**Background**

Installers end network cables in wall plates, surface boxes and patch panels. Many work without a termination tool, or lose time with one. We need a toolless Cat5e UTP keystone jack: an unshielded RJ45 socket that is wired by hand and clips into a standard panel opening from behind. We are a connector maker and plan 1,000,000 a year.

**Goals**

- End one four-pair cable: solid 24 AWG copper (0.51 mm), 0.9 to 1.05 mm over the insulation, jacket 5 to 6 mm.
- Wire it with bare hands once the jacket is stripped, with a thumb force of 100 N at most.
- Let the installer check the wire colours after wiring.
- Meet Category 5e to 100 MHz, with near-end crosstalk of 43 dB or better when mated.
- Press on each plug contact with 1 N or more, carry 1.5 A a contact and last 750 matings.
- Hold a latched plug against a 50 N pull, and the installed cable against 50 N.
- Come out of the panel by hand, with 20 N at most on the release.
- Offer a place for a port mark of 15 x 6 mm.

**Constraints**

- Panel: sheet 1.5 mm thick, opening 14.8 mm wide and 19.3 to 20 mm high, openings 26 mm or more apart.
- Plug: RJ45 to IEC 60603-7. Port 11.9 x 6.8 mm, latch way 6.3 and 4.06 mm wide, contacts at 1.02 mm, 6.1 mm from latch shoulder to plug stop.
- Room behind the panel: 32 mm deep and 26 mm wide, without the cable.
- Indoor use; body plastics to UL 94 V-0.
- Factory cost: 0.80 euro at most, assembled and tested.
- No tool may have more than two side movements.

The designer's answer:

### What the hand, the plug and the panel ask

Sizes are in millimetres. The datum is the middle of the nose's lower front edge, with y running rearward and z up.

Three loads shape the jack:

- **Wiring.** I allow 25 N to drive one insulated wire into a slotted blade, an estimate to be tested. Eight wires make 200 N, twice what the thumb may give.
- **Pulls.** A latched plug and the cable may each pull with 50 N.
- **Contact.** Eight springs must give 1 N each, inside a nose that fits a 14.8 opening.

### Halving the thumb's force, and other choices

| Choice | Taken | Weighed against | Why the other loses |
|---|---|---|---|
| Closing | cap hinged just behind the nose, thumb tab at the rear | cap pressed straight on | 8 x 25 = 200 N, against 100 allowed |
| Blades | four on each side of the cable, staggered | all eight in a row across | 8 x 4.2 = 33.6 wide, against 26 |
| Blade pitch | 3, in two rows 2.1 apart | four in line on each side | 0.6 between blades means a pitch of 4.8; 5.4 more length makes 37.1 behind the panel, against 32 |
| Body | housing plus slide-in insert | one moulding | the port's core pulls out at the front and the latch needs two side slides; blade pockets from below would be a third movement |
| Circuit | two-sided board | stamped leads from spring to blade | pair 3-6 straddles pair 4-5, so leads must cross, and plates to balance crosstalk are harder to fit |
| Panel latch | moulded on the housing | steel clip | one more piece to buy and fit |

### The cap as a lever

The hinge axis lies at y = 15 and the blades at 20.6, 23.6, 26.6 and 29.6, two at each station. Their moment is 50 x (5.6 + 8.6 + 11.6 + 14.6) = 2,020 N·mm. A thumb at y = 37.5 has a lever of 22.5 and needs 2,020 / 22.5 = 90 N for the wires alone. With a tab 3 shorter it would need 104 N, over the 100 allowed. The wires nearest the hinge meet their blades first, so the real peak may be lower.

The pin takes the other 110 N. In double shear a 1.5 steel pin sees 110 / (2 x 1.77) = 31 MPa.

The tab bends most just behind the wire walls, 6.1 from the thumb. There 100 N makes 610 N·mm. With its pad, 1.0 high, the tab is 2.4 thick and sees 610 x 1.28 / 19.9 = 39 MPa, against about 60 at which polycarbonate yields. A pad of 0.7 would leave it at 51 MPa.

The cap opens 85° for laying in the wires. It is clear, so that their colours show through it. A loop at its rear snaps over a tooth on the block, with 1.0 of overlap. Its legs are 1.2 thick and 10.5 high, so opening strains them by 1.5 x 1.2 x 1.0 / 10.5² = 1.6 %.

### Keeping the wires' push off the solder

Each blade has a slot of 0.36, 70 % of the copper's diameter. The cap carries the wire's centre 2.1 past the blade's tip, which is 1.4 into the parallel slot. Walls on both sides of each blade row support the wire.

The blade's shoulders bear on the terminal block. Less the corner radii they offer 2 x 0.9 x 0.45 = 0.81 mm², so 25 N gives 31 MPa. Should one wire take 35 N, as in the program's load on a single blade, it is 43 MPa. From the block, 110 N returns to the cap through the hinge pin. The fingers hold the other 90 N on the housing's top plate, whose ribs pass it through the board to the block's rails. No wire's push needs to pass through solder, but the board's bending under the fingers may load the joints, which is to be tested.

### Enough spring in a short nose

The contacts are 0.5 x 0.4 phosphor bronze. Each leaves the carrier as a leg running forward, turns back at y = 3 and slopes down into the port as a 7.5 arm. Leg and arm both flex. The inner bend radius is 1.2, three times the thickness. Tips rest in a comb with slots of 0.65 and are preloaded, so they press from the first touch. A plug lifts them 0.5, for an estimated 1.2 N.

The tails go into the board in two rows 2.0 apart. In one row, 0.75 holes at 1.02 would leave 0.27 between them, too little for solder pads.

### One latch for openings of 19.3 to 20

A fixed hook, 2 deep, takes the lower edge of the opening. The latch above is 0.9 thick and leans down 0.75 towards its tip, so it passes under the upper edge of a 19.3 opening. Its ridge stands 1.1 above that edge, and 0.4 above the edge of a 20 opening.

The tip can travel 2.0 before it meets the nose. Pressing it 1.8 lowers the ridge by 1.1, just enough for a 19.3 opening, and takes about 3 x 2,400 x 0.77 x 1.8 / 10.6³ = 8 N.

### Pieces and processes

| Piece | Material | Process | What it asks of the shape |
|---|---|---|---|
| Housing | PC-ABS V0, white | moulded along the plug's way, two side slides | 0.5° draft; top-plate slots open at the rear |
| Terminal block | PC V0, white; it sits next to the soldering | moulded, two side slides | tapered blade pockets; barbs, grooves and pin holes from the sides |
| Wire cap | PC V0, clear | moulded, a core pin and a rear slide | wire channels open along the pull |
| Contact carrier | PBT-GF30 V0 | moulded, plain two-part tool | pegs up, grooves down |
| Board | FR4, 0.8 | etched, drilled and routed in panels | staggered holes |
| Springs, 4 short and 4 long | phosphor bronze, gold plated | stamped and bent from strip | one section, one bend radius |
| Blades, 8 | phosphor bronze 0.45, tinned | progressive die | slot 0.8 of the thickness, wide enough to punch; edges left as sheared |
| Label | PET film | die-cut | round corners |

At a million a year, moulds and dies pay for themselves. The only bought part is the knurled steel hinge pin, 1.5 x 8.

### Building from the contacts outward

1. Press the springs into the carrier and its pegs into the board.
2. Press the blades into the block from below.
3. Lower the board onto the block and solder all sixteen tails together.
4. Slide this insert into the housing from behind. Barbs snap 0.65 deep into the cheeks' windows; two slots in the top plate let the cheeks spring.
5. Offer up the cap half open, press in the pin and shut the cap.
6. Stick on the label and test.

### Check against the brief

| Target | Verdict |
|---|---|
| Cable and wire sizes | Met for the wires: channels 0.9 wide take cores of 0.9 to 1.05. To be tested for a 6 mm jacket: the arch is 6 wide, but only 4.6 high over the cap's jaw, and must rise if it pinches the pairs |
| Bare hands, 100 N | Missed: the cap closes by hand, but the wire ends must first be trimmed with snips. The wires ask 90 N on paper; the thumb's force is to be tested, as the catch and the jacket add to it. Above 100 N the blades must cut in more easily, as the tab has only 0.3 of depth left |
| Colours visible | Met: clear cap |
| Category 5e, crosstalk 43 dB | To be tested; the crosstalk estimate is 43 dB with worst plugs, so no reserve. The board's tracks and copper plates are not in the model yet; they must be laid out to gain some, and may need trimming |
| 1 N a contact | Missed at the limits: about 1.2 N nominal, but an estimated 1 % of plugs get less than 1 N, at worst 0.6 N |
| 1.5 A, 750 matings | To be tested |
| Plug pull 50 N | To be tested; the two catch shoulders, 1.12 x 1.3 each, see 17 MPa if fully covered |
| Cable pull 50 N | To be tested; it relies on a 2.5 cable tie, which the installer supplies and threads through the tab |
| Release 20 N | Met by calculation: about 8 N |
| Port mark 15 x 6 | Met: label 21 x 7.3 |
| Panel opening | Met on size: nose 14.64 wide at the panel, in 14.8. The ridge overlaps the edge of a 20 opening by only 0.4, so its hold there against the cable's 50 N is to be worked out and tested; if it slips, the ridge must be higher and the latch must travel further |
| Plug interface | Met: port 11.9 x 6.8 at the stop, latch way 6.3 and 4.06 wide, contacts at 1.02, 6.1 from shoulder to stop |
| Depth 32, width 26 | Met: 31.7 and 23.3 with the label |
| V-0 plastics | To be confirmed: V0 materials are chosen, but each grade must hold its rating at the thinnest walls, such as the 0.9 latch |
| Two side movements | Met by all four mouldings |
| 0.80 euro | Not costed; pieces, assembly and testing must be priced before release. The target is served by the moulded latch and catch, crosstalk plates etched in the board instead of soldered capacitors, and one soldering pass |

Trade-offs I accept:

- At 23.3 wide, the jack does not suit 24 ports in one 19-inch row.
- Pressed to its stop, the latch is strained by 1.5 x 0.9 x 2.0 / 10.6² = 2.4 %. It suits occasional release, not daily use.

Hazards I leave open:

- The highest plug blades stress the springs to about their proof stress of 750 MPa, by estimate. They may take a set within 750 matings, so a stronger strip must be worked out for this too.
- A telephone plug can permanently bend contacts 1 and 8. The buyer must say whether the jack has to survive one.
- The mounted neck yields at an estimated 54 N sideways at the rear, so the cap must be shut before the jack is clipped in. A cable pulled sideways with 50 N comes too close to that: the neck must be strengthened.

### Still too soft on some plugs

- **Springs.** They need at least 0.4 N more preload to bring the worst plug from 0.6 to 1 N, which is to be measured on the lowest plug blades. That asks for a stronger strip, such as beryllium copper, whose stress and higher price must be worked out.
- **Snips.** A question to the buyer: may the installer trim the wire ends with them? Cutting edges in the cap would add to the thumb's force.

The model that follows still has the softer springs. They hold up its release, and so do the board's missing copper, the hazards left open above and the buyer's answer on the snips.

design.py (build123d, millimetres) builds the pieces and their assembly, and ends with product, the parts list, where each made piece names the folder of its shop programs. Its other words: bodies: what moves as one, the first standing still; joins: how the copies of a body hold; joints: a tree, each at 0 in the pose drawn; after: joints that move first; holds_by: the pair that keeps a setting, or hand, or load; lifted: off the floor for this move; stops: copies that meet at the end of a range; order: each copy with the way it comes from, and how far; show: about six seconds of the product at work; stands: false if it is held, hung or bolted down; mounted: what a wall, door or bench holds; limbs: a latch, tab or flap that bends as part of its piece; yearly: how many are made in a year; spec: the ratings, loads, sizes and flows of such a product; turn: leaves its place by turning; tools: tool points with their payload.

FILE: design.py
"""Toolless Cat5e UTP keystone jack. The origin is the middle of the nose's lower front edge; the plug goes in along +y."""
from math import cos, radians, sin, tan

from build123d import *


DRAFT = 0.5
WALL = 1.2
EDGE_R = 0.15
PLAY = 0.1
LAND = 0.5  # flat on the tip of a barb

# Keystone face, for a panel 1.5 thick with an opening 14.8 wide and 19.3 to 20 high
NOSE_W, NOSE_H, NOSE_L = 14.5, 16, 12.6
PANEL_FRONT, PANEL_BACK = 8.1, 9.8
STOP_TAB_X, STOP_TAB_H = 9.5, 1.3
HOOK_W, HOOK_H = 10, 2  # fixed hook under the nose
LATCH_W, LATCH_FRONT, LATCH_HEEL, LATCH_BACK, LATCH_TOP = 12.6, 5.4, 16, 17.5, 19.7
LATCH_T, LATCH_TIP_Z, LATCH_TIP_R, LATCH_ROOT_R = 0.9, 18.05, 0.5, 0.7
RIDGE_W, RIDGE_TOP, RIDGE_LAND, RIDGE_CROWN = 11, 20.35, 0.3, 0.1
LATCH_BEND = 12  # its tip then meets the nose

# RJ45 jack, IEC 60603-7
PORT_W, PORT_H, PORT_Z, PORT_LEAD = 11.9, 6.8, 4.1, 0.2
KEY_W, KEY_Z, NOTCH_W, NOTCH_Z, FLOOR_Z = 6.3, 2.25, 4.06, 0.5, 0.95
CATCH_Y = 1.5
PITCH = 1.02
AMPS = 1.5  # rating of a contact
PLUG_STOP = CATCH_Y + 6.1
COMB_BACK, COMB_SLOT, COMB_H, COMB_SLOPE, ARCH_Z = 10.1, 0.65, 0.9, 14, 6.6
POCKET_TOP = 3.4  # the ledges are undercut behind the catch
CHANNEL_W, CHAMBER_W, RECESS_W = 8.6, 11.8, 12.3

# Rear of the housing
BODY_W, BODY_Z, BODY_TOP, BODY_BACK = 23.2, 10, 18.2, 32
SHOULDER_TOP, SHELF_Y, STEP_Y = 17.3, 12.1, 16.4
WEB_Y, GUSSET = 11.3, 1.5
ROOM_W, ROOM_TOP = 20.3, 16.9
SLOT_Y, SLOT_W, SLOT_REAR_W, SLOT_R = 17, 1.3, 1.7, 0.5
WINDOW_Z, WINDOW_TOP = 13, 15.2
GAP_BACK, WINDOW_FRONT, WINDOW_BACK, BARB_Z = 14, 25.4, 29.5, 13.4
LIP, LIP_TOP = 0.9, 11.5  # rails that carry the terminal block
RIB_X, RIB_W = 4.7, 1.2  # ribs that lead the fingers' push into the board

# Board and carrier
BOARD_Z, BOARD_T, BOARD_W, BOARD_R = 14.2, 0.8, 18.8, 0.8
TONGUE_W, TONGUE_FRONT, TONGUE_BACK = 12, 10.3, 17.5
CARRIER_W, CARRIER_T, CARRIER_FRONT, CARRIER_BACK = 11.6, 1.9, 13.2, 18.8
PEG_HOLE, PEG_X, PEG_Y = 1.2, 4.7, 14.2
TAIL_OUT = 0.8
GRIP = 0.04  # interference of what is pressed in

# Spring contacts
SPRING_W, SPRING_T, SPRING_R, SPRING_NOSE_Y, SPRING_NOSE_Z = 0.5, 0.4, 1.4, 3, 12.4
SPRING_RISE, SPRING_SLOPE, SPRING_ARM, SPRING_PRELOAD = 5, 16, 7.5, 7
SHORT_TAIL_Y, LONG_TAIL_Y, SPRING_HOLE = 15.6, 17.6, 0.75

# Insulation displacement blades for solid wire of 24 AWG (0.51), staggered in two rows on each side
IDC_T, IDC_W, IDC_TIP_Z, IDC_SEAT_Z, IDC_R = 0.45, 4.2, 4.2, 10.4, 0.25
IDC_SLOT, IDC_EYE_D, IDC_EYE_L, IDC_MOUTH_W, IDC_MOUTH_L = 0.36, 1, 3.4, 1.8, 0.7
IDC_SHANK_W, IDC_SHANK_L, IDC_TAIL_W, IDC_TAPER, IDC_HOLE_W, IDC_HOLE_L = 1.9, 1.4, 1.6, 0.5, 1, 2
IDC_INNER_X, IDC_STAGGER, IDC_Y, IDC_PITCH = 5.9, 2.1, 20.6, 3

# Terminal block
BLOCK_FRONT, BLOCK_BACK, BLOCK_Z, BLOCK_TOP, BLOCK_R = 16.1, 33.2, 2.5, 17.8, 0.4
DECK_FRONT, DECK_Z = 13, 8.7
RAIL_FRONT, RAIL_IN, RAIL_LEAD, BARB_H, BARB_L, BARB_W = 17.5, 8.8, 0.4, 0.9, 3.5, 1.6
CABLE_W, CABLE_H, CABLE_ROOM = 6, 5.3, 8.6  # for a jacket of 5 to 6
HINGE_Y, HINGE_Z, LUG_GAP, LUG_T, PIN_D, PIN_L = 15, 5.3, 5, 1.7, 1.5, 8
KNURL_D, KNURL_L, KNURL_RIBS = 1.6, 1.3, 8  # the pin's straight knurl, which bites into one lug
TOOTH_Z, TOOTH_W, TOOTH_H, TOOTH_L = 14.2, 5.6, 1.2, 3
SEAT_W, SWING_BEVEL = 20.6, 0.6  # running room of the cap

# Wire cap
CAP_W, CAP_T, TAB_BACK, TAB_TAPER, TAB_BEVEL, THUMB_Y = 20, 1.4, 41.3, 2.1, 0.5, 37.5
CAP_FRONT, CAP_HEEL, CAP_OPEN = 18.5, 1.7, 85.5
PAD_W, PAD_H, PAD_FRONT, PAD_RAMP = 15, 1, 21.3, 2.5
ARM_T, ARM_R, ARM_BACK, CROSS_T = 1.7, 2.1, 27, 1.6
PUSHER_T, PUSHER_TOP, PUSHER_BACK, WIRE_Z, WIRE_SLOT, WIRE_LEAD = 1.1, 7.3, 31.4, 6.3, 0.9, 1.1  # for cores of 0.9 to 1.05
LOOP_W, LOOP_TOP, LOOP_FLARE, LOOP_BEND = 14, 16.4, 1.1, 6
JAW_W, JAW_H, JAW_L = 5, 0.7, 1.5
TIE_X, TIE_Y, TIE_W, TIE_L = 2.3, 35.9, 1.3, 2.6  # slots for a cable tie of 2.5, which the installer fits

# Blank label over the right cheek
LABEL_L, LABEL_H, LABEL_T, LABEL_Y, LABEL_Z, LABEL_R = 21, 7.3, 0.1, 12.4, 9, 0.8

PIN_XS = [(pin - 4.5) * PITCH for pin in range(1, 9)]
TAIL_YS = [SHORT_TAIL_Y, LONG_TAIL_Y] * 4
IDC_YS = [IDC_Y + k * IDC_PITCH for k in range(4)]
IDC_XS = [IDC_INNER_X + IDC_STAGGER, IDC_INNER_X] * 2
IDC_PLACES = [(side * x, y) for side in (-1, 1) for x, y in zip(IDC_XS, IDC_YS)]
PEG_PLACES = [(-PEG_X, PEG_Y), (PEG_X, PEG_Y)]
BOARD_TOP, CARRIER_Z, DECK_TOP, CAP_TOP = BOARD_Z + BOARD_T, BOARD_Z - CARRIER_T, DECK_Z + WALL, BLOCK_Z + CAP_T
REAR_WALL_Y, LOOP_Y, LOOP_Z = BLOCK_BACK - WALL, BLOCK_BACK + PLAY, TOOTH_Z + 2 * PLAY
LATCH_ROOT_Z = LATCH_TOP - LATCH_T - (LATCH_TOP - LATCH_T - LATCH_TIP_Z) * (STEP_Y - LATCH_HEEL) / (STEP_Y - LATCH_FRONT)
BAR_TOP, WINDOW_H = IDC_SEAT_Z + WALL, BARB_W + 5 * PLAY
SPRING_TIP = Vector(SPRING_NOSE_Y, SPRING_NOSE_Z) + Vector(SPRING_ARM, -SPRING_R - SPRING_T / 2).rotate(Axis.Z, -SPRING_SLOPE)  # y, z: it bears on the comb


def lean(length):
    return length * tan(radians(DRAFT))


def flank(y):
    """Half the width of the body, which narrows to the rear."""
    return BODY_W / 2 - lean(y - PANEL_BACK)


def cheek(y):
    """Half the width between the cheeks, which opens to the rear."""
    return ROOM_W / 2 + lean(y - NOSE_L)


def spring_leg(y):
    """Height of the middle of a spring's leg, which rises to the nose."""
    rise = radians(SPRING_RISE)
    return SPRING_NOSE_Z + SPRING_R / cos(rise) - (y - SPRING_NOSE_Y) * tan(rise)


def across(y):
    """Sketch plane (x, z); it extrudes to the front."""
    return Plane.XZ.offset(-y)


def span(u0, u1, v0, v1, mode=Mode.ADD):
    """A rectangle between its four sides."""
    with Locations(((u0 + u1) / 2, (v0 + v1) / 2)):
        Rectangle(u1 - u0, v1 - v0, mode=mode)


def centred(width, v0, v1, mode=Mode.ADD):
    span(-width / 2, width / 2, v0, v1, mode)


def drafted(sketch, amount, angle=DRAFT, mode=Mode.ADD):
    """Extrudes the sketch just drawn, with draft on its walls; a negative angle widens it."""
    plane = sketch.workplanes[0]
    prisms = extrude(amount=amount, mode=Mode.PRIVATE).solids()
    add([p.draft(p.faces().filter_by(plane, reverse=True), plane, angle if amount > 0 else -angle) for p in prisms], mode=mode)


def inner_room():
    """All that is hollowed out of the housing from behind."""
    floor, ceiling = FLOOR_Z - lean(COMB_BACK - CATCH_Y), BOARD_TOP + 2 * PLAY
    with BuildPart() as room:
        with BuildSketch(Plane.YZ):  # pocket behind the plug's catch
            Polygon((CATCH_Y, FLOOR_Z), (COMB_BACK, floor), (COMB_BACK, POCKET_TOP), (CATCH_Y, KEY_Z), align=None)
        extrude(amount=PORT_W / 2, both=True)
        draft(room.faces().filter_by(Axis.X), across(COMB_BACK), DRAFT)
        with BuildSketch(across(WALL)) as chamber:  # it cores out the roof; under it, the channel of the springs
            centred(CHAMBER_W, CARRIER_Z, NOSE_H - WALL)
            centred(CHANNEL_W, PORT_Z + PORT_H, CARRIER_Z)
        drafted(chamber, WALL - NOSE_L, -DRAFT)
        with BuildSketch(Plane.YZ):  # recess for the block's end plate; its roof leads the board's tongue in and holds it down
            Polygon((COMB_BACK, floor), (NOSE_L, floor), (NOSE_L, ceiling), (NOSE_L - WALL, BOARD_TOP), (COMB_BACK, BOARD_TOP), align=None)
        extrude(amount=RECESS_W / 2, both=True)
        with BuildSketch(across(COMB_BACK)):  # comb, which slopes with the springs; its slots have a lead-in
            slope = radians(COMB_SLOPE)
            root = SPRING_TIP.Y - (COMB_BACK - SPRING_TIP.X) * tan(slope)
            centred(CHANNEL_W, root + COMB_H, CARRIER_Z)
            with Locations([(x, root + COMB_H) for x in PIN_XS]):
                Rectangle(COMB_SLOT, 2 * COMB_H)
                Rectangle(COMB_SLOT, COMB_SLOT, rotation=45)
        extrude(amount=(COMB_BACK - PLUG_STOP) / cos(slope), dir=(0, -cos(slope), sin(slope)))
        with BuildSketch(across(NOSE_L)) as bay:  # between the cheeks, with a lip on each
            centred(ROOM_W, LIP_TOP, NOSE_H)
            centred(ROOM_W - 2 * LIP, BODY_Z - 1, LIP_TOP)
            centred(LATCH_W + 2 * WALL, ceiling, NOSE_H, Mode.SUBTRACT)
        drafted(bay, NOSE_L - BODY_BACK, -DRAFT)
        with BuildSketch(across(NOSE_L)) as buttresses:  # a wall and a floor box each cheek to the nose
            span(LATCH_W / 2, LATCH_W / 2 + WALL, LIP_TOP, NOSE_H)
            span(LATCH_W / 2, BODY_W / 2, 0, LIP_TOP)
            mirror(about=Plane.YZ)
        drafted(buttresses, NOSE_L - SLOT_Y, DRAFT, Mode.SUBTRACT)
        for front, top in ((SHELF_Y + WALL, SHOULDER_TOP - WALL), (STEP_Y + WALL / 2, ROOM_TOP)):  # head room of the spring tails
            with BuildSketch(across(front)) as middle:
                centred(2 * RIB_X - RIB_W + 2 * lean(front - SHELF_Y), BOARD_Z, top)
            drafted(middle, front - BODY_BACK, -DRAFT)
        with BuildSketch(across(LATCH_BACK)) as aisles:  # head room of the blade tails
            span(RIB_X + RIB_W / 2, cheek(LATCH_BACK), BOARD_Z, ROOM_TOP)
            mirror(about=Plane.YZ)
        drafted(aisles, LATCH_BACK - BODY_BACK, -DRAFT)
    return room.part


def reliefs():
    """All that is taken out of the body from the front."""
    with BuildPart() as relief:
        with BuildSketch(Plane.XY.offset(BODY_Z + WALL)):  # pocket between shoulder and ledge
            x = NOSE_W / 2 + lean(PANEL_FRONT)
            Polygon((x, PANEL_BACK), (BODY_W / 2 + WALL, PANEL_BACK), (BODY_W / 2 + WALL, WEB_Y), (x + GUSSET, WEB_Y), align=None)
        extrude(amount=NOSE_H - BODY_Z - WALL)
        with BuildSketch(Plane.YZ.offset(ROOM_W / 2)):  # gap in the cheek's front edge
            narrow = lean(GAP_BACK - WEB_Y)
            Polygon((WEB_Y, WINDOW_Z), (GAP_BACK, WINDOW_Z + narrow), (GAP_BACK, WINDOW_TOP - narrow), (WEB_Y, WINDOW_TOP), align=None)
        extrude(amount=(BODY_W - ROOM_W) / 2 + WALL)
        mirror(about=Plane.YZ)
        with BuildSketch(across(SHELF_Y)) as gap:  # room for the latch to bend
            centred(LATCH_W, NOSE_H + lean(PANEL_FRONT + SHELF_Y - PANEL_BACK), BODY_TOP)
        drafted(gap, SHELF_Y - PANEL_BACK, -DRAFT)
    return relief.part


def make_housing():
    with BuildPart() as body:
        with BuildSketch(Plane.YZ):  # shoulders and top plate
            Polygon((PANEL_BACK, BODY_Z), (BODY_BACK, BODY_Z + lean(BODY_BACK - PANEL_BACK)), (BODY_BACK, BODY_TOP - lean(BODY_BACK - STEP_Y)), (STEP_Y, BODY_TOP),
                    (STEP_Y, SHOULDER_TOP), (PANEL_BACK, SHOULDER_TOP), align=None)
        extrude(amount=BODY_W / 2, both=True)
        draft(body.faces().filter_by(Axis.X), across(PANEL_BACK), -DRAFT)
        rear, step = body.faces().sort_by(Axis.Y)[-1], body.edges().sort_by_distance((0, STEP_Y, SHOULDER_TOP))[0]
        fillet([e for e in body.edges() if e not in rear.edges() and e != step], EDGE_R)
        add(reliefs(), mode=Mode.SUBTRACT)
        with BuildSketch(Plane.YZ):  # windows in which the block's barbs catch
            span(WINDOW_FRONT, WINDOW_BACK, BARB_Z - WINDOW_H / 2, BARB_Z + WINDOW_H / 2)
        extrude(amount=BODY_W / 2, both=True, mode=Mode.SUBTRACT)
        with BuildSketch(Plane.XY.offset(NOSE_H)) as slots:  # they let the cheeks spring over the barbs
            front, back = cheek(SLOT_Y), cheek(BODY_BACK)
            Polygon((front - SLOT_W, SLOT_Y), (front, SLOT_Y), (back, BODY_BACK), (back - SLOT_REAR_W, BODY_BACK), align=None)
            fillet(slots.vertices().group_by(Axis.Y)[0], SLOT_R)
            mirror(about=Plane.YZ)
        extrude(amount=BODY_TOP - NOSE_H, mode=Mode.SUBTRACT)

    with BuildPart() as latch:
        with BuildSketch(Plane.YZ) as leaf:
            tip, root = (LATCH_FRONT, LATCH_TIP_Z + LATCH_T), (LATCH_HEEL, LATCH_ROOT_Z)
            Polygon(tip, (LATCH_FRONT, LATCH_TIP_Z), root, (LATCH_HEEL, ROOM_TOP + PLAY),
                    (LATCH_BACK, ROOM_TOP + PLAY), (LATCH_BACK, LATCH_TOP), (STEP_Y, LATCH_TOP), align=None)
            for corner, radius in ((tip, LATCH_TIP_R), (root, LATCH_ROOT_R)):
                fillet(leaf.vertices().sort_by_distance(corner)[0], radius)
        drafted(leaf, LATCH_W / 2)
        fillet(latch.faces().sort_by(Axis.X)[-1].edges().filter_by_position(Axis.Z, LATCH_ROOT_Z, RIDGE_TOP), EDGE_R)
        with BuildSketch(Plane.YZ) as ridge:  # its ramp flattens as the latch stiffens
            with BuildLine():
                ramp = SagittaArc((LATCH_FRONT + EDGE_R, LATCH_ROOT_Z), (PANEL_FRONT - RIDGE_LAND, RIDGE_TOP), RIDGE_CROWN)
                Polyline(ramp @ 1, (PANEL_FRONT, RIDGE_TOP), (PANEL_FRONT, LATCH_ROOT_Z), ramp @ 0)
            make_face()
        drafted(ridge, RIDGE_W / 2)
        mirror(about=Plane.YZ)

    with BuildPart() as tabs:
        with BuildSketch(across(NOSE_L)):
            centred(2 * STOP_TAB_X, 0, STOP_TAB_H)
        extrude(amount=NOSE_L - PANEL_BACK)
        fillet(tabs.edges().filter_by_position(Axis.Y, 0, NOSE_L - 1), EDGE_R)

    with BuildPart() as housing:
        with BuildSketch(across(0)) as face:  # nose, widest where the panel begins
            centred(NOSE_W, 0, NOSE_H)
        drafted(face, -PANEL_FRONT, -DRAFT)
        fillet(housing.edges().filter_by_position(Axis.Y, -1, PANEL_FRONT - 1), EDGE_R)
        extrude(housing.faces().sort_by(Axis.Y)[-1], amount=NOSE_L - PANEL_FRONT)
        with BuildSketch(Plane.YZ):  # fixed hook
            Polygon((LATCH_FRONT, 0), (PANEL_FRONT - 2 * RIDGE_LAND, -HOOK_H), (PANEL_FRONT, -HOOK_H), (PANEL_FRONT, 0), align=None)
        extrude(amount=HOOK_W / 2, both=True)
        add([tabs.part, body.part, latch.part])
        with BuildSketch(across(PLUG_STOP)) as port:
            centred(PORT_W, PORT_Z, PORT_Z + PORT_H)
        drafted(port, PLUG_STOP, -DRAFT, Mode.SUBTRACT)
        with BuildSketch(across(COMB_BACK)) as key:  # way of the plug's latch and nose, under the stop
            shrink = lean(COMB_BACK - PLUG_STOP)
            centred(KEY_W, KEY_Z, ARCH_Z)
            centred(PORT_W - 2 * shrink, PORT_Z + shrink, ARCH_Z)
        drafted(key, COMB_BACK, -DRAFT, Mode.SUBTRACT)
        with BuildSketch(Plane.YZ):  # notch between the catch shoulders
            Polygon((0, NOTCH_Z), (CATCH_Y, FLOOR_Z), (CATCH_Y, PORT_Z), (0, PORT_Z), align=None)
        extrude(amount=NOTCH_W / 2, both=True, mode=Mode.SUBTRACT)
        mouth = housing.faces().sort_by(Axis.Y)[0].inner_wires()[0]
        chamfer(mouth.edges().filter_by_position(Axis.Z, FLOOR_Z, NOSE_H), PORT_LEAD)
        add(inner_room(), mode=Mode.SUBTRACT)
    return housing.part


def blade_pockets():
    """Each blade's pocket in the block: its shoulders bear on the roof, and its shank is tight in the slot above."""
    with BuildPart() as pockets:
        with BuildSketch(Plane.XY.offset(IDC_SEAT_Z)) as roofs, Locations(IDC_PLACES):
            Rectangle(IDC_T + PLAY, IDC_W + PLAY)
        drafted(roofs, DECK_Z - IDC_SEAT_Z, -6 * DRAFT)
        with BuildSketch(Plane.XY.offset(IDC_SEAT_Z)), Locations(IDC_PLACES):
            Rectangle(IDC_T - GRIP / 2, IDC_SHANK_W - GRIP)
        extrude(amount=WALL)
    return pockets.part

def make_terminal_block():
    def plan(front, back, inset=0):
        Polygon((inset - flank(front), front), (flank(front) - inset, front), (flank(back) - inset, back), (inset - flank(back), back), align=None)

    plate_w, plate_y, rail_x = RECESS_W - 4 * PLAY, NOSE_L - WALL, ROOM_W / 2 - PLAY
    with BuildPart() as block:
        with BuildSketch(Plane.XY.offset(DECK_Z)) as box:  # box round the blades
            plan(BLOCK_FRONT, BLOCK_BACK)
            fillet(box.vertices(), BLOCK_R)
        drafted(box, BLOCK_Z - DECK_Z)
        fillet(block.edges().group_by(Axis.Z)[0], 2 * EDGE_R)
        with BuildSketch(Plane.XY.offset(DECK_Z)) as lugs:  # hinge lugs
            centred(LUG_GAP + 2 * LUG_T, NOSE_L - WALL / 2, BLOCK_FRONT + WALL / 2)
        drafted(lugs, BLOCK_Z - DECK_Z)
        with BuildSketch(Plane.XY.offset(DECK_Z)) as hollow:
            plan(BLOCK_FRONT + WALL, REAR_WALL_Y, WALL)
            fillet(hollow.vertices(), BLOCK_R)
            centred(LUG_GAP, NOSE_L, BLOCK_FRONT + WALL)
        drafted(hollow, BLOCK_Z - DECK_Z, -DRAFT, Mode.SUBTRACT)
        with BuildSketch(Plane.YZ):  # bevel inside the front wall, past which the cap swings
            toe, reach = BLOCK_FRONT + WALL - SWING_BEVEL, SWING_BEVEL + BLOCK_R
            Polygon((toe, BLOCK_Z), (toe + reach, BLOCK_Z), (toe + reach, BLOCK_Z + reach), align=None)
        extrude(amount=SEAT_W / 2, both=True, mode=Mode.SUBTRACT)
        with BuildSketch(Plane.XY.offset(DECK_Z)) as end_plate:  # it shuts the nose
            centred(plate_w, plate_y, NOSE_L)
        drafted(end_plate, FLOOR_Z + 2 * PLAY - DECK_Z)
        with BuildSketch(Plane.XY.offset(DECK_Z)) as deck:
            plan(DECK_FRONT, BLOCK_BACK)
            centred(CABLE_ROOM, BLOCK_FRONT + 2 * WALL, REAR_WALL_Y, Mode.SUBTRACT)  # room for the cable
            fillet(deck.vertices(), BLOCK_R)
            centred(plate_w, plate_y, DECK_FRONT)
        extrude(amount=WALL)
        with BuildSketch(Plane.XY.offset(DECK_TOP)):  # a frame of ribs leads the hinge's pull to the bars over the blades
            centred(plate_w, plate_y, RAIL_FRONT + WALL / 2)
            centred(plate_w - 2 * WALL, NOSE_L, RAIL_FRONT - WALL / 2, Mode.SUBTRACT)
        extrude(amount=BAR_TOP - DECK_TOP)
        with BuildSketch(Plane.XY.offset(DECK_TOP)) as rear:  # rear wall, which shuts the housing and its slots
            plan(REAR_WALL_Y, BLOCK_BACK)
            fillet(rear.vertices().group_by(Axis.Y)[-1], BLOCK_R)
        drafted(rear, BLOCK_TOP - DECK_TOP)
        fillet(block.edges().group_by(Axis.Z)[-1], EDGE_R)
        with BuildPart(mode=Mode.PRIVATE) as rail:  # bar over the blades, groove for the cheek's lip, seat of the board, and barb
            with BuildSketch(across(REAR_WALL_Y + WALL / 2)):
                bar, neck, ledge = IDC_INNER_X - WALL, rail_x - LIP, LIP_TOP + PLAY / 2
                Polygon((bar, DECK_TOP), (neck, DECK_TOP), (neck, ledge), (rail_x, ledge), (rail_x, BOARD_Z), (RAIL_IN, BOARD_Z),
                        (RAIL_IN - lean(BOARD_Z - BAR_TOP), BAR_TOP), (bar + lean(BAR_TOP - DECK_TOP), BAR_TOP), align=None)
            extrude(amount=REAR_WALL_Y + WALL / 2 - RAIL_FRONT)
            chamfer(rail.edges().group_by(Axis.Y)[0].group_by(Axis.X)[-1], RAIL_LEAD)
            with BuildSketch(Plane.XY.offset(BARB_Z)):
                heel = WINDOW_BACK - 2 * PLAY
                Polygon((rail_x, heel - BARB_L), (rail_x + BARB_H, heel - LAND), (rail_x + BARB_H, heel), (rail_x, heel), align=None)
            extrude(amount=BARB_W / 2, both=True)
            mirror(about=Plane.YZ)
        add(rail.part)
        add(blade_pockets(), mode=Mode.SUBTRACT)
        with BuildSketch(across(BLOCK_BACK)):  # seat of the cap, and arch over the cable
            centred(SEAT_W, 0, CAP_TOP)
            with Locations((0, CAP_TOP)):
                SlotOverall(2 * CABLE_H, CABLE_W, rotation=90)
        extrude(amount=WALL + BLOCK_R, mode=Mode.SUBTRACT)
        with BuildSketch(Plane.YZ):  # tooth for the cap's loop
            Polygon((BLOCK_BACK - PLAY, TOOTH_Z - TOOTH_L), (BLOCK_BACK + TOOTH_H, TOOTH_Z - LAND), (BLOCK_BACK + TOOTH_H, TOOTH_Z), (BLOCK_BACK - PLAY, TOOTH_Z), align=None)
        extrude(amount=TOOTH_W / 2, both=True)
        with BuildSketch(Plane.YZ), Locations((HINGE_Y, HINGE_Z)):
            Circle(PIN_D / 2)
        extrude(amount=LUG_GAP, both=True, mode=Mode.SUBTRACT)
    return block.part


def tie_slots():
    with BuildPart() as slots:
        with BuildSketch(), Locations((-TIE_X, TIE_Y), (TIE_X, TIE_Y)):
            RectangleRounded(TIE_W, TIE_L, BLOCK_R)
        extrude(amount=CAP_TOP)
    return slots.part


def make_wire_cap():
    arm_x, cross_wall_y = LUG_GAP / 2 - 1.5 * PLAY, CAP_FRONT + CROSS_T
    pusher_xs = [IDC_INNER_X + (k - 0.5) * IDC_STAGGER for k in range(3)]
    with BuildPart() as cap:
        with BuildSketch(Plane.YZ):  # plate and finger tab
            Polygon((CAP_FRONT, BLOCK_Z + 3 * PLAY), (CAP_FRONT + CAP_HEEL, BLOCK_Z), (TAB_BACK - TAB_BEVEL, BLOCK_Z), (TAB_BACK, CAP_TOP - TAB_BEVEL),
                    (TAB_BACK - TAB_TAPER, CAP_TOP), (CAP_FRONT, CAP_TOP), align=None)
        extrude(amount=CAP_W / 2, both=True)
        with BuildSketch() as plan:  # round corners
            centred(CAP_W, CAP_FRONT, TAB_BACK)
            fillet(plan.vertices(), BLOCK_R)
        extrude(amount=CAP_TOP, mode=Mode.INTERSECT)
        with BuildSketch(Plane.YZ):  # thumb pad, which stiffens the tab
            back = TAB_BACK - 2 * TAB_BEVEL
            Polygon((PAD_FRONT, BLOCK_Z), (PAD_FRONT + PAD_RAMP, BLOCK_Z - PAD_H), (back - PAD_RAMP, BLOCK_Z - PAD_H), (back, BLOCK_Z), align=None)
        extrude(amount=PAD_W / 2, both=True)
        with BuildSketch(Plane.XY.offset(CAP_TOP)) as pushers:  # a wall on each side of a row of blades; a cross wall leads their load to the arms
            for x in pusher_xs:
                span(x - PUSHER_T / 2, x + PUSHER_T / 2, CAP_FRONT, PUSHER_BACK)
            mirror(about=Plane.YZ)
            centred(2 * pusher_xs[1], CAP_FRONT, cross_wall_y)
        drafted(pushers, PUSHER_TOP - CAP_TOP)
        with BuildSketch(Plane.YZ), Locations([(y, PUSHER_TOP) for y in IDC_YS]):  # wire channels, with a lead-in
            SlotOverall(2 * (PUSHER_TOP - WIRE_Z) + WIRE_SLOT, WIRE_SLOT, rotation=90)
            Rectangle(WIRE_LEAD, WIRE_LEAD, rotation=45)
        extrude(amount=CAP_W / 2, both=True, mode=Mode.SUBTRACT)
        with BuildPart(mode=Mode.PRIVATE) as arms:
            with BuildSketch(Plane.YZ.offset(arm_x)):
                Polygon((HINGE_Y, HINGE_Z - ARM_R), (cross_wall_y, BLOCK_Z), (ARM_BACK, CAP_TOP), (cross_wall_y, HINGE_Z + ARM_R), (HINGE_Y, HINGE_Z + ARM_R), align=None)
                with Locations((HINGE_Y, HINGE_Z)):
                    Circle(ARM_R)
                    Circle((PIN_D + PLAY) / 2, mode=Mode.SUBTRACT)
            extrude(amount=-ARM_T)
            mirror(about=Plane.YZ)
        add(arms.part)
        with BuildSketch(Plane.YZ):  # jaw that bites the jacket under the block's arch
            Polygon((REAR_WALL_Y - LAND, CAP_TOP), (REAR_WALL_Y - LAND + JAW_L, CAP_TOP), (REAR_WALL_Y, CAP_TOP + JAW_H), (REAR_WALL_Y - LAND, CAP_TOP + JAW_H), align=None)
        extrude(amount=JAW_W / 2, both=True)
        with BuildPart(mode=Mode.PRIVATE) as loop:  # the catch, whose bar flares out for a fingernail
            with BuildSketch(Plane.YZ):
                inner, outer = LOOP_Y + lean(LOOP_Z - CAP_TOP), LOOP_Y + WALL - lean(LOOP_Z - CAP_TOP)
                Polygon((LOOP_Y, CAP_TOP), (LOOP_Y + WALL, CAP_TOP), (outer, LOOP_Z), (outer + LOOP_FLARE, LOOP_TOP - LAND),
                        (inner + LOOP_FLARE, LOOP_TOP), (inner, LOOP_Z + LAND), align=None)
            extrude(amount=LOOP_W / 2, both=True)
            draft(loop.faces().filter_by(Axis.X), Plane.XY.offset(CAP_TOP), DRAFT)
            with BuildSketch(across(LOOP_Y)):  # window for the cable and the tooth
                centred(CABLE_W, CAP_TOP, LOOP_Z)
            extrude(amount=-WALL, mode=Mode.SUBTRACT)
        add(loop.part)
        add(tie_slots(), mode=Mode.SUBTRACT)
    return cap.part


def make_hinge_pin():
    with BuildPart() as pin:
        Cylinder(PIN_D / 2, PIN_L, align=(Align.CENTER, Align.CENTER, Align.MIN))
        chamfer(pin.edges().filter_by(GeomType.CIRCLE), PIN_D / 10)
        with BuildSketch(Plane.XY.offset(PIN_L - PIN_D / 10)), PolarLocations(KNURL_D / 2 - PLAY, KNURL_RIBS):
            RegularPolygon(PLAY, 4)
        extrude(amount=-KNURL_L)
    return pin.part


def make_carrier():
    with BuildPart() as carrier:
        with BuildSketch(Plane.XY.offset(BOARD_Z)):
            centred(CARRIER_W, CARRIER_FRONT, CARRIER_BACK)
        extrude(amount=-CARRIER_T)
        with BuildSketch(Plane.XY.offset(BOARD_Z)), Locations(PEG_PLACES):
            Circle((PEG_HOLE + GRIP) / 2)
        extrude(amount=BOARD_T)
        chamfer(carrier.edges().group_by(Axis.Z)[-1], EDGE_R)
        for x, y in zip(PIN_XS, TAIL_YS):  # each groove grips a spring's leg and heel, and leads its tail to the board
            with BuildSketch(Plane.YZ.offset(x)) as groove:
                back, floor = y + SPRING_T / 2, [(u, spring_leg(u) + SPRING_T / 2) for u in (y - SPRING_T / 2 - PLAY, CARRIER_FRONT - PLAY)]
                Polygon((floor[1][0], CARRIER_Z), (back, CARRIER_Z), (back, BOARD_TOP), (floor[0][0], BOARD_TOP), *floor, align=None)
                fillet(groove.vertices().sort_by_distance(floor[0])[0], SPRING_R - SPRING_T / 2)
            extrude(amount=(SPRING_W - GRIP) / 2, both=True, mode=Mode.SUBTRACT)
    return carrier.part


def make_board():
    with BuildPart() as board:
        with BuildSketch() as outline:
            centred(TONGUE_W, TONGUE_FRONT, TONGUE_BACK)
            centred(BOARD_W, TONGUE_BACK, BODY_BACK - 2 * PLAY)
            fillet(outline.vertices(), BOARD_R)
            for places, d in ((zip(PIN_XS, TAIL_YS), SPRING_HOLE), (PEG_PLACES, PEG_HOLE)):
                with Locations(*places):
                    Circle(d / 2, mode=Mode.SUBTRACT)
            with Locations(IDC_PLACES):
                SlotOverall(IDC_HOLE_L, IDC_HOLE_W, rotation=90, mode=Mode.SUBTRACT)
        extrude(amount=BOARD_T)
    return board.part


def spring_runs(tail_y):
    """Straight lengths of a spring's tail and leg."""
    rise, heel = radians(SPRING_RISE), SPRING_R * tan(radians(90 + SPRING_RISE) / 2)
    return BOARD_TOP + TAIL_OUT - spring_leg(tail_y) - heel, (tail_y - SPRING_NOSE_Y - SPRING_R * sin(rise)) / cos(rise) - heel


def make_spring(tail_y):
    """Solder tail, leg in the carrier's groove, return bend, and the arm that the plug lifts."""
    tail_l, leg_l = spring_runs(tail_y)
    with BuildPart() as spring:
        with BuildLine(Plane.YZ):
            tail = PolarLine((tail_y, BOARD_TOP + TAIL_OUT), tail_l, -90)
            heel = JernArc(tail @ 1, tail % 1, SPRING_R, -90 - SPRING_RISE)
            leg = PolarLine(heel @ 1, leg_l, 180 - SPRING_RISE)
            nose = JernArc(leg @ 1, leg % 1, SPRING_R, 180 + SPRING_RISE - SPRING_SLOPE)
            PolarLine(nose @ 1, SPRING_ARM, -SPRING_SLOPE)
        with BuildSketch(Plane.XY.offset(BOARD_TOP + TAIL_OUT)), Locations((0, tail_y)):
            Rectangle(SPRING_W, SPRING_T)
        sweep()
    return spring.part


def make_short_spring():
    return make_spring(SHORT_TAIL_Y)


def make_long_spring():
    return make_spring(LONG_TAIL_Y)


def blade_outline():
    """The blade's right half, from its tip over the shoulder (y = 0) and the shank to its pointed tail."""
    tip, end = IDC_TIP_Z - IDC_SEAT_Z, BOARD_TOP + TAIL_OUT - IDC_SEAT_Z
    return [(IDC_W / 2, tip), (IDC_W / 2, 0), (IDC_SHANK_W / 2, 0), (IDC_SHANK_W / 2, IDC_SHANK_L),
            (IDC_TAIL_W / 2, IDC_SHANK_L + IDC_TAPER), (IDC_TAIL_W / 2, end - IDC_TAPER), (IDC_TAIL_W / 4, end)]


def make_idc_blade():
    right = blade_outline()
    tip = right[0][1]
    with BuildPart() as blade:
        with BuildSketch() as flat:
            Polygon(*right, *[(-x, y) for x, y in reversed(right)], align=None)
            fillet([v for v in flat.vertices() if abs(v.X) > IDC_SHANK_W], IDC_R)
            centred(IDC_SLOT, tip, tip + IDC_EYE_L, Mode.SUBTRACT)
            with Locations((0, tip + IDC_EYE_L)):  # the eye eases the stress at the root of the tines
                Circle(IDC_EYE_D / 2, mode=Mode.SUBTRACT)
            Polygon((-IDC_MOUTH_W / 2, tip), (IDC_MOUTH_W / 2, tip), (IDC_SLOT / 2, tip + IDC_MOUTH_L), (-IDC_SLOT / 2, tip + IDC_MOUTH_L), align=None, mode=Mode.SUBTRACT)
        extrude(amount=IDC_T)
    return blade.part


def make_label():
    with BuildPart() as label:
        with BuildSketch():
            RectangleRounded(LABEL_L, LABEL_H, LABEL_R, align=Align.MIN)
        extrude(amount=LABEL_T)
    return label.part


if __name__ == "__main__":
    jack, upright = Pos(0, 0, HOOK_H), Plane.YZ.location
    short_spring, long_spring, blade = make_short_spring(), make_long_spring(), make_idc_blade()
    assembly = Compound(children=[
        jack * make_housing(),  # Housing-1
        jack * make_terminal_block(),  # Terminal block-1
        jack * make_wire_cap(),  # Wire cap-1
        jack * Pos(-PIN_L / 2, HINGE_Y, HINGE_Z) * upright * make_hinge_pin(),  # Hinge pin-1
        jack * make_carrier(),  # Contact carrier-1
        jack * Pos(0, 0, BOARD_Z) * make_board(),  # Board-1
        *[jack * Pos(x, 0, 0) * short_spring for x in PIN_XS[0::2]],  # Short spring contact
        *[jack * Pos(x, 0, 0) * long_spring for x in PIN_XS[1::2]],  # Long spring contact
        *[jack * Pos(x - IDC_T / 2, y, IDC_SEAT_Z) * upright * blade for x, y in IDC_PLACES],  # IDC blade
        jack * Pos(flank(LABEL_Y), LABEL_Y, LABEL_Z) * Rot(0, 0, DRAFT) * upright * make_label(),  # Label-1
    ])

SPRINGS = [f"{kind} spring contact-{k}" for k in range(1, 5) for kind in ("Short", "Long")]
BLADES = [f"IDC blade-{k}" for k in range(1, 9)]

product = {
    "name": "Toolless Cat5e UTP keystone jack",
    "yearly": 1000000,
    "pieces": {
        "Housing": {"folder": "housing", "material": "PC-ABS V0", "finish": "white plastic"},
        "Terminal block": {"folder": "terminal_block", "material": "PC V0", "finish": "white plastic"},
        "Wire cap": {"folder": "wire_cap", "material": "PC V0", "finish": "clear"},
        "Hinge pin": {"bought": f"knurled pin {PIN_D} x {PIN_L}, straight knurl at one end", "material": "steel"},
        "Contact carrier": {"folder": "carrier", "material": "PBT-GF30 V0", "finish": "white plastic"},
        "Board": {"folder": "board", "material": "FR4", "finish": "green plastic"},
        # The contacts are of spring temper (C5210, proof stress 750 MPa or more)
        "Short spring contact": {"folder": "short_spring", "material": "phosphor bronze", "finish": "gold"},
        "Long spring contact": {"folder": "long_spring", "material": "phosphor bronze", "finish": "gold"},
        "IDC blade": {"folder": "idc_blade", "material": "phosphor bronze", "finish": "tin"},
        "Label": {"folder": "label", "material": "PET", "finish": "white plastic"},
    },
    "bodies": {"jack": ["Housing-1"], "cap": ["Wire cap-1"]},
    "joins": [["Terminal block-1", "Housing-1", "snap"], ["Label-1", "Housing-1", "glue"],
              ["Hinge pin-1", "Terminal block-1", "press"], ["Contact carrier-1", "Board-1", "press"],
              *[[spring, "Contact carrier-1", "press"] for spring in SPRINGS], *[[blade, "Terminal block-1", "press"] for blade in BLADES],
              *[[contact, "Board-1", "solder"] for contact in SPRINGS + BLADES]],
    "joints": [{"name": "cap", "type": "hinge", "on": "jack", "moves": "cap", "at": [0, HINGE_Y, HOOK_H + HINGE_Z], "axis": [-1, 0, 0], "range": [0, CAP_OPEN],
                "after": {"catch": LOOP_BEND}, "holds_by": ["Wire cap-1", "Terminal block-1"], "lifted": True}],
    # Latch and catch bend along their length; the springs stand at rest, and a plug lifts them 0.5 with 1.2 N each
    "limbs": [
        {"name": "latch", "of": "Housing-1", "box": [[-LATCH_W, 0, SHOULDER_TOP + LAND], [LATCH_W, LATCH_HEEL - LATCH_ROOT_R, RIDGE_TOP + 1]],
         "at": [0, LATCH_HEEL - LATCH_ROOT_R, (LATCH_ROOT_Z + LATCH_TOP) / 2], "axis": [1, 0, 0], "range": [0, LATCH_BEND]},
        {"name": "catch", "of": "Wire cap-1", "box": [[-LOOP_W, BLOCK_BACK, CAP_TOP + PLAY], [LOOP_W, TAB_BACK, BODY_TOP]],
         "at": [0, LOOP_Y + WALL / 2, CAP_TOP], "axis": [-1, 0, 0], "range": [0, LOOP_BEND]},
    ],
    "stops": [{"joint": "cap", "at": 0, "between": ["Wire cap-1", "Terminal block-1"]}, {"joint": "cap", "at": CAP_OPEN, "between": ["Wire cap-1", "Housing-1"]}],
    "order": [
        {"put": ["Housing-1"]},
        {"group": "springs", "steps": [
            {"put": ["Contact carrier-1"]},
            {"put": SPRINGS, "from": [0, 0, -1], "travel": 8},
            {"put": ["Board-1"], "from": [0, 0, 1], "travel": 5}]},
        {"group": "insert", "steps": [
            {"put": ["Terminal block-1"]},
            {"put": BLADES, "from": [0, 0, -1], "travel": 16},
            {"put": ["@springs"], "from": [0, 0, 1], "travel": 12}]},  # all sixteen tails are soldered now
        {"put": ["@insert"], "from": [0, 1, 0], "travel": 34},
        {"put": ["Wire cap-1"], "turn": {"at": [0, HINGE_Y, HOOK_H + HINGE_Z], "axis": [-1, 0, 0], "angle": 35}, "from": [0, 0, -1], "travel": 12},
        {"put": ["Hinge pin-1"], "from": [1, 0, 0], "travel": 18},
        {"put": ["Label-1"], "from": [1, 0, 0], "travel": 5},
    ],
    "show": [
        {"move": {"catch": LOOP_BEND}, "seconds": 0.5}, {"move": {"cap": CAP_OPEN}, "seconds": 1.5}, {"move": {"cap": 0}, "seconds": 1.8}, {"move": {"catch": 0}, "seconds": 0.4},
        {"move": {"latch": LATCH_BEND}, "seconds": 1}, {"move": {"latch": 0}, "seconds": 0.8},
    ],
    "stands": False,
    "mounted": ["Housing-1"],
    "spec": {
        "size": [23, 41, 22], "grams": 8.8, "watts": 0.6,  # lost with all eight paths at their rating
        "mates": [["Housing-1", "RJ45 jack"], ["Housing-1", "keystone jack"]],
        "swap": {"pull": [0, 1, 0], "grip": "Terminal block-1", "release": "latch", "tools": False},  # it is first tilted off the fixed hook
        "loads": [{"on": "Housing-1", "newtons": 50, "way": [0, -1, 0], "at": [(KEY_W + NOTCH_W) / 4, CATCH_Y, HOOK_H + (FLOOR_Z + KEY_Z) / 2]},  # pull on a latched plug
                  # a thumb shuts the cap for a moment, against fingers on the top plate and before the jack is mounted
                  {"on": "Wire cap-1", "newtons": 100, "way": [0, 0, 1], "at": [PAD_W / 3, THUMB_Y, HOOK_H + BLOCK_Z - PAD_H]},
                  {"on": "IDC blade-4", "newtons": 35, "way": [0, 0, 1], "at": [*IDC_PLACES[3], HOOK_H + WIRE_Z]},  # a wire is pressed in
                  {"on": "Wire cap-1", "newtons": 50, "way": [0, 1, 0], "at": [TIE_X, TIE_Y + TIE_L / 2, HOOK_H + CAP_TOP - TAB_BEVEL]}],  # pull on the tied cable
        "amps": {"Short spring contact-1": AMPS, "Long spring contact-1": AMPS, "IDC blade-1": AMPS},
    },
}
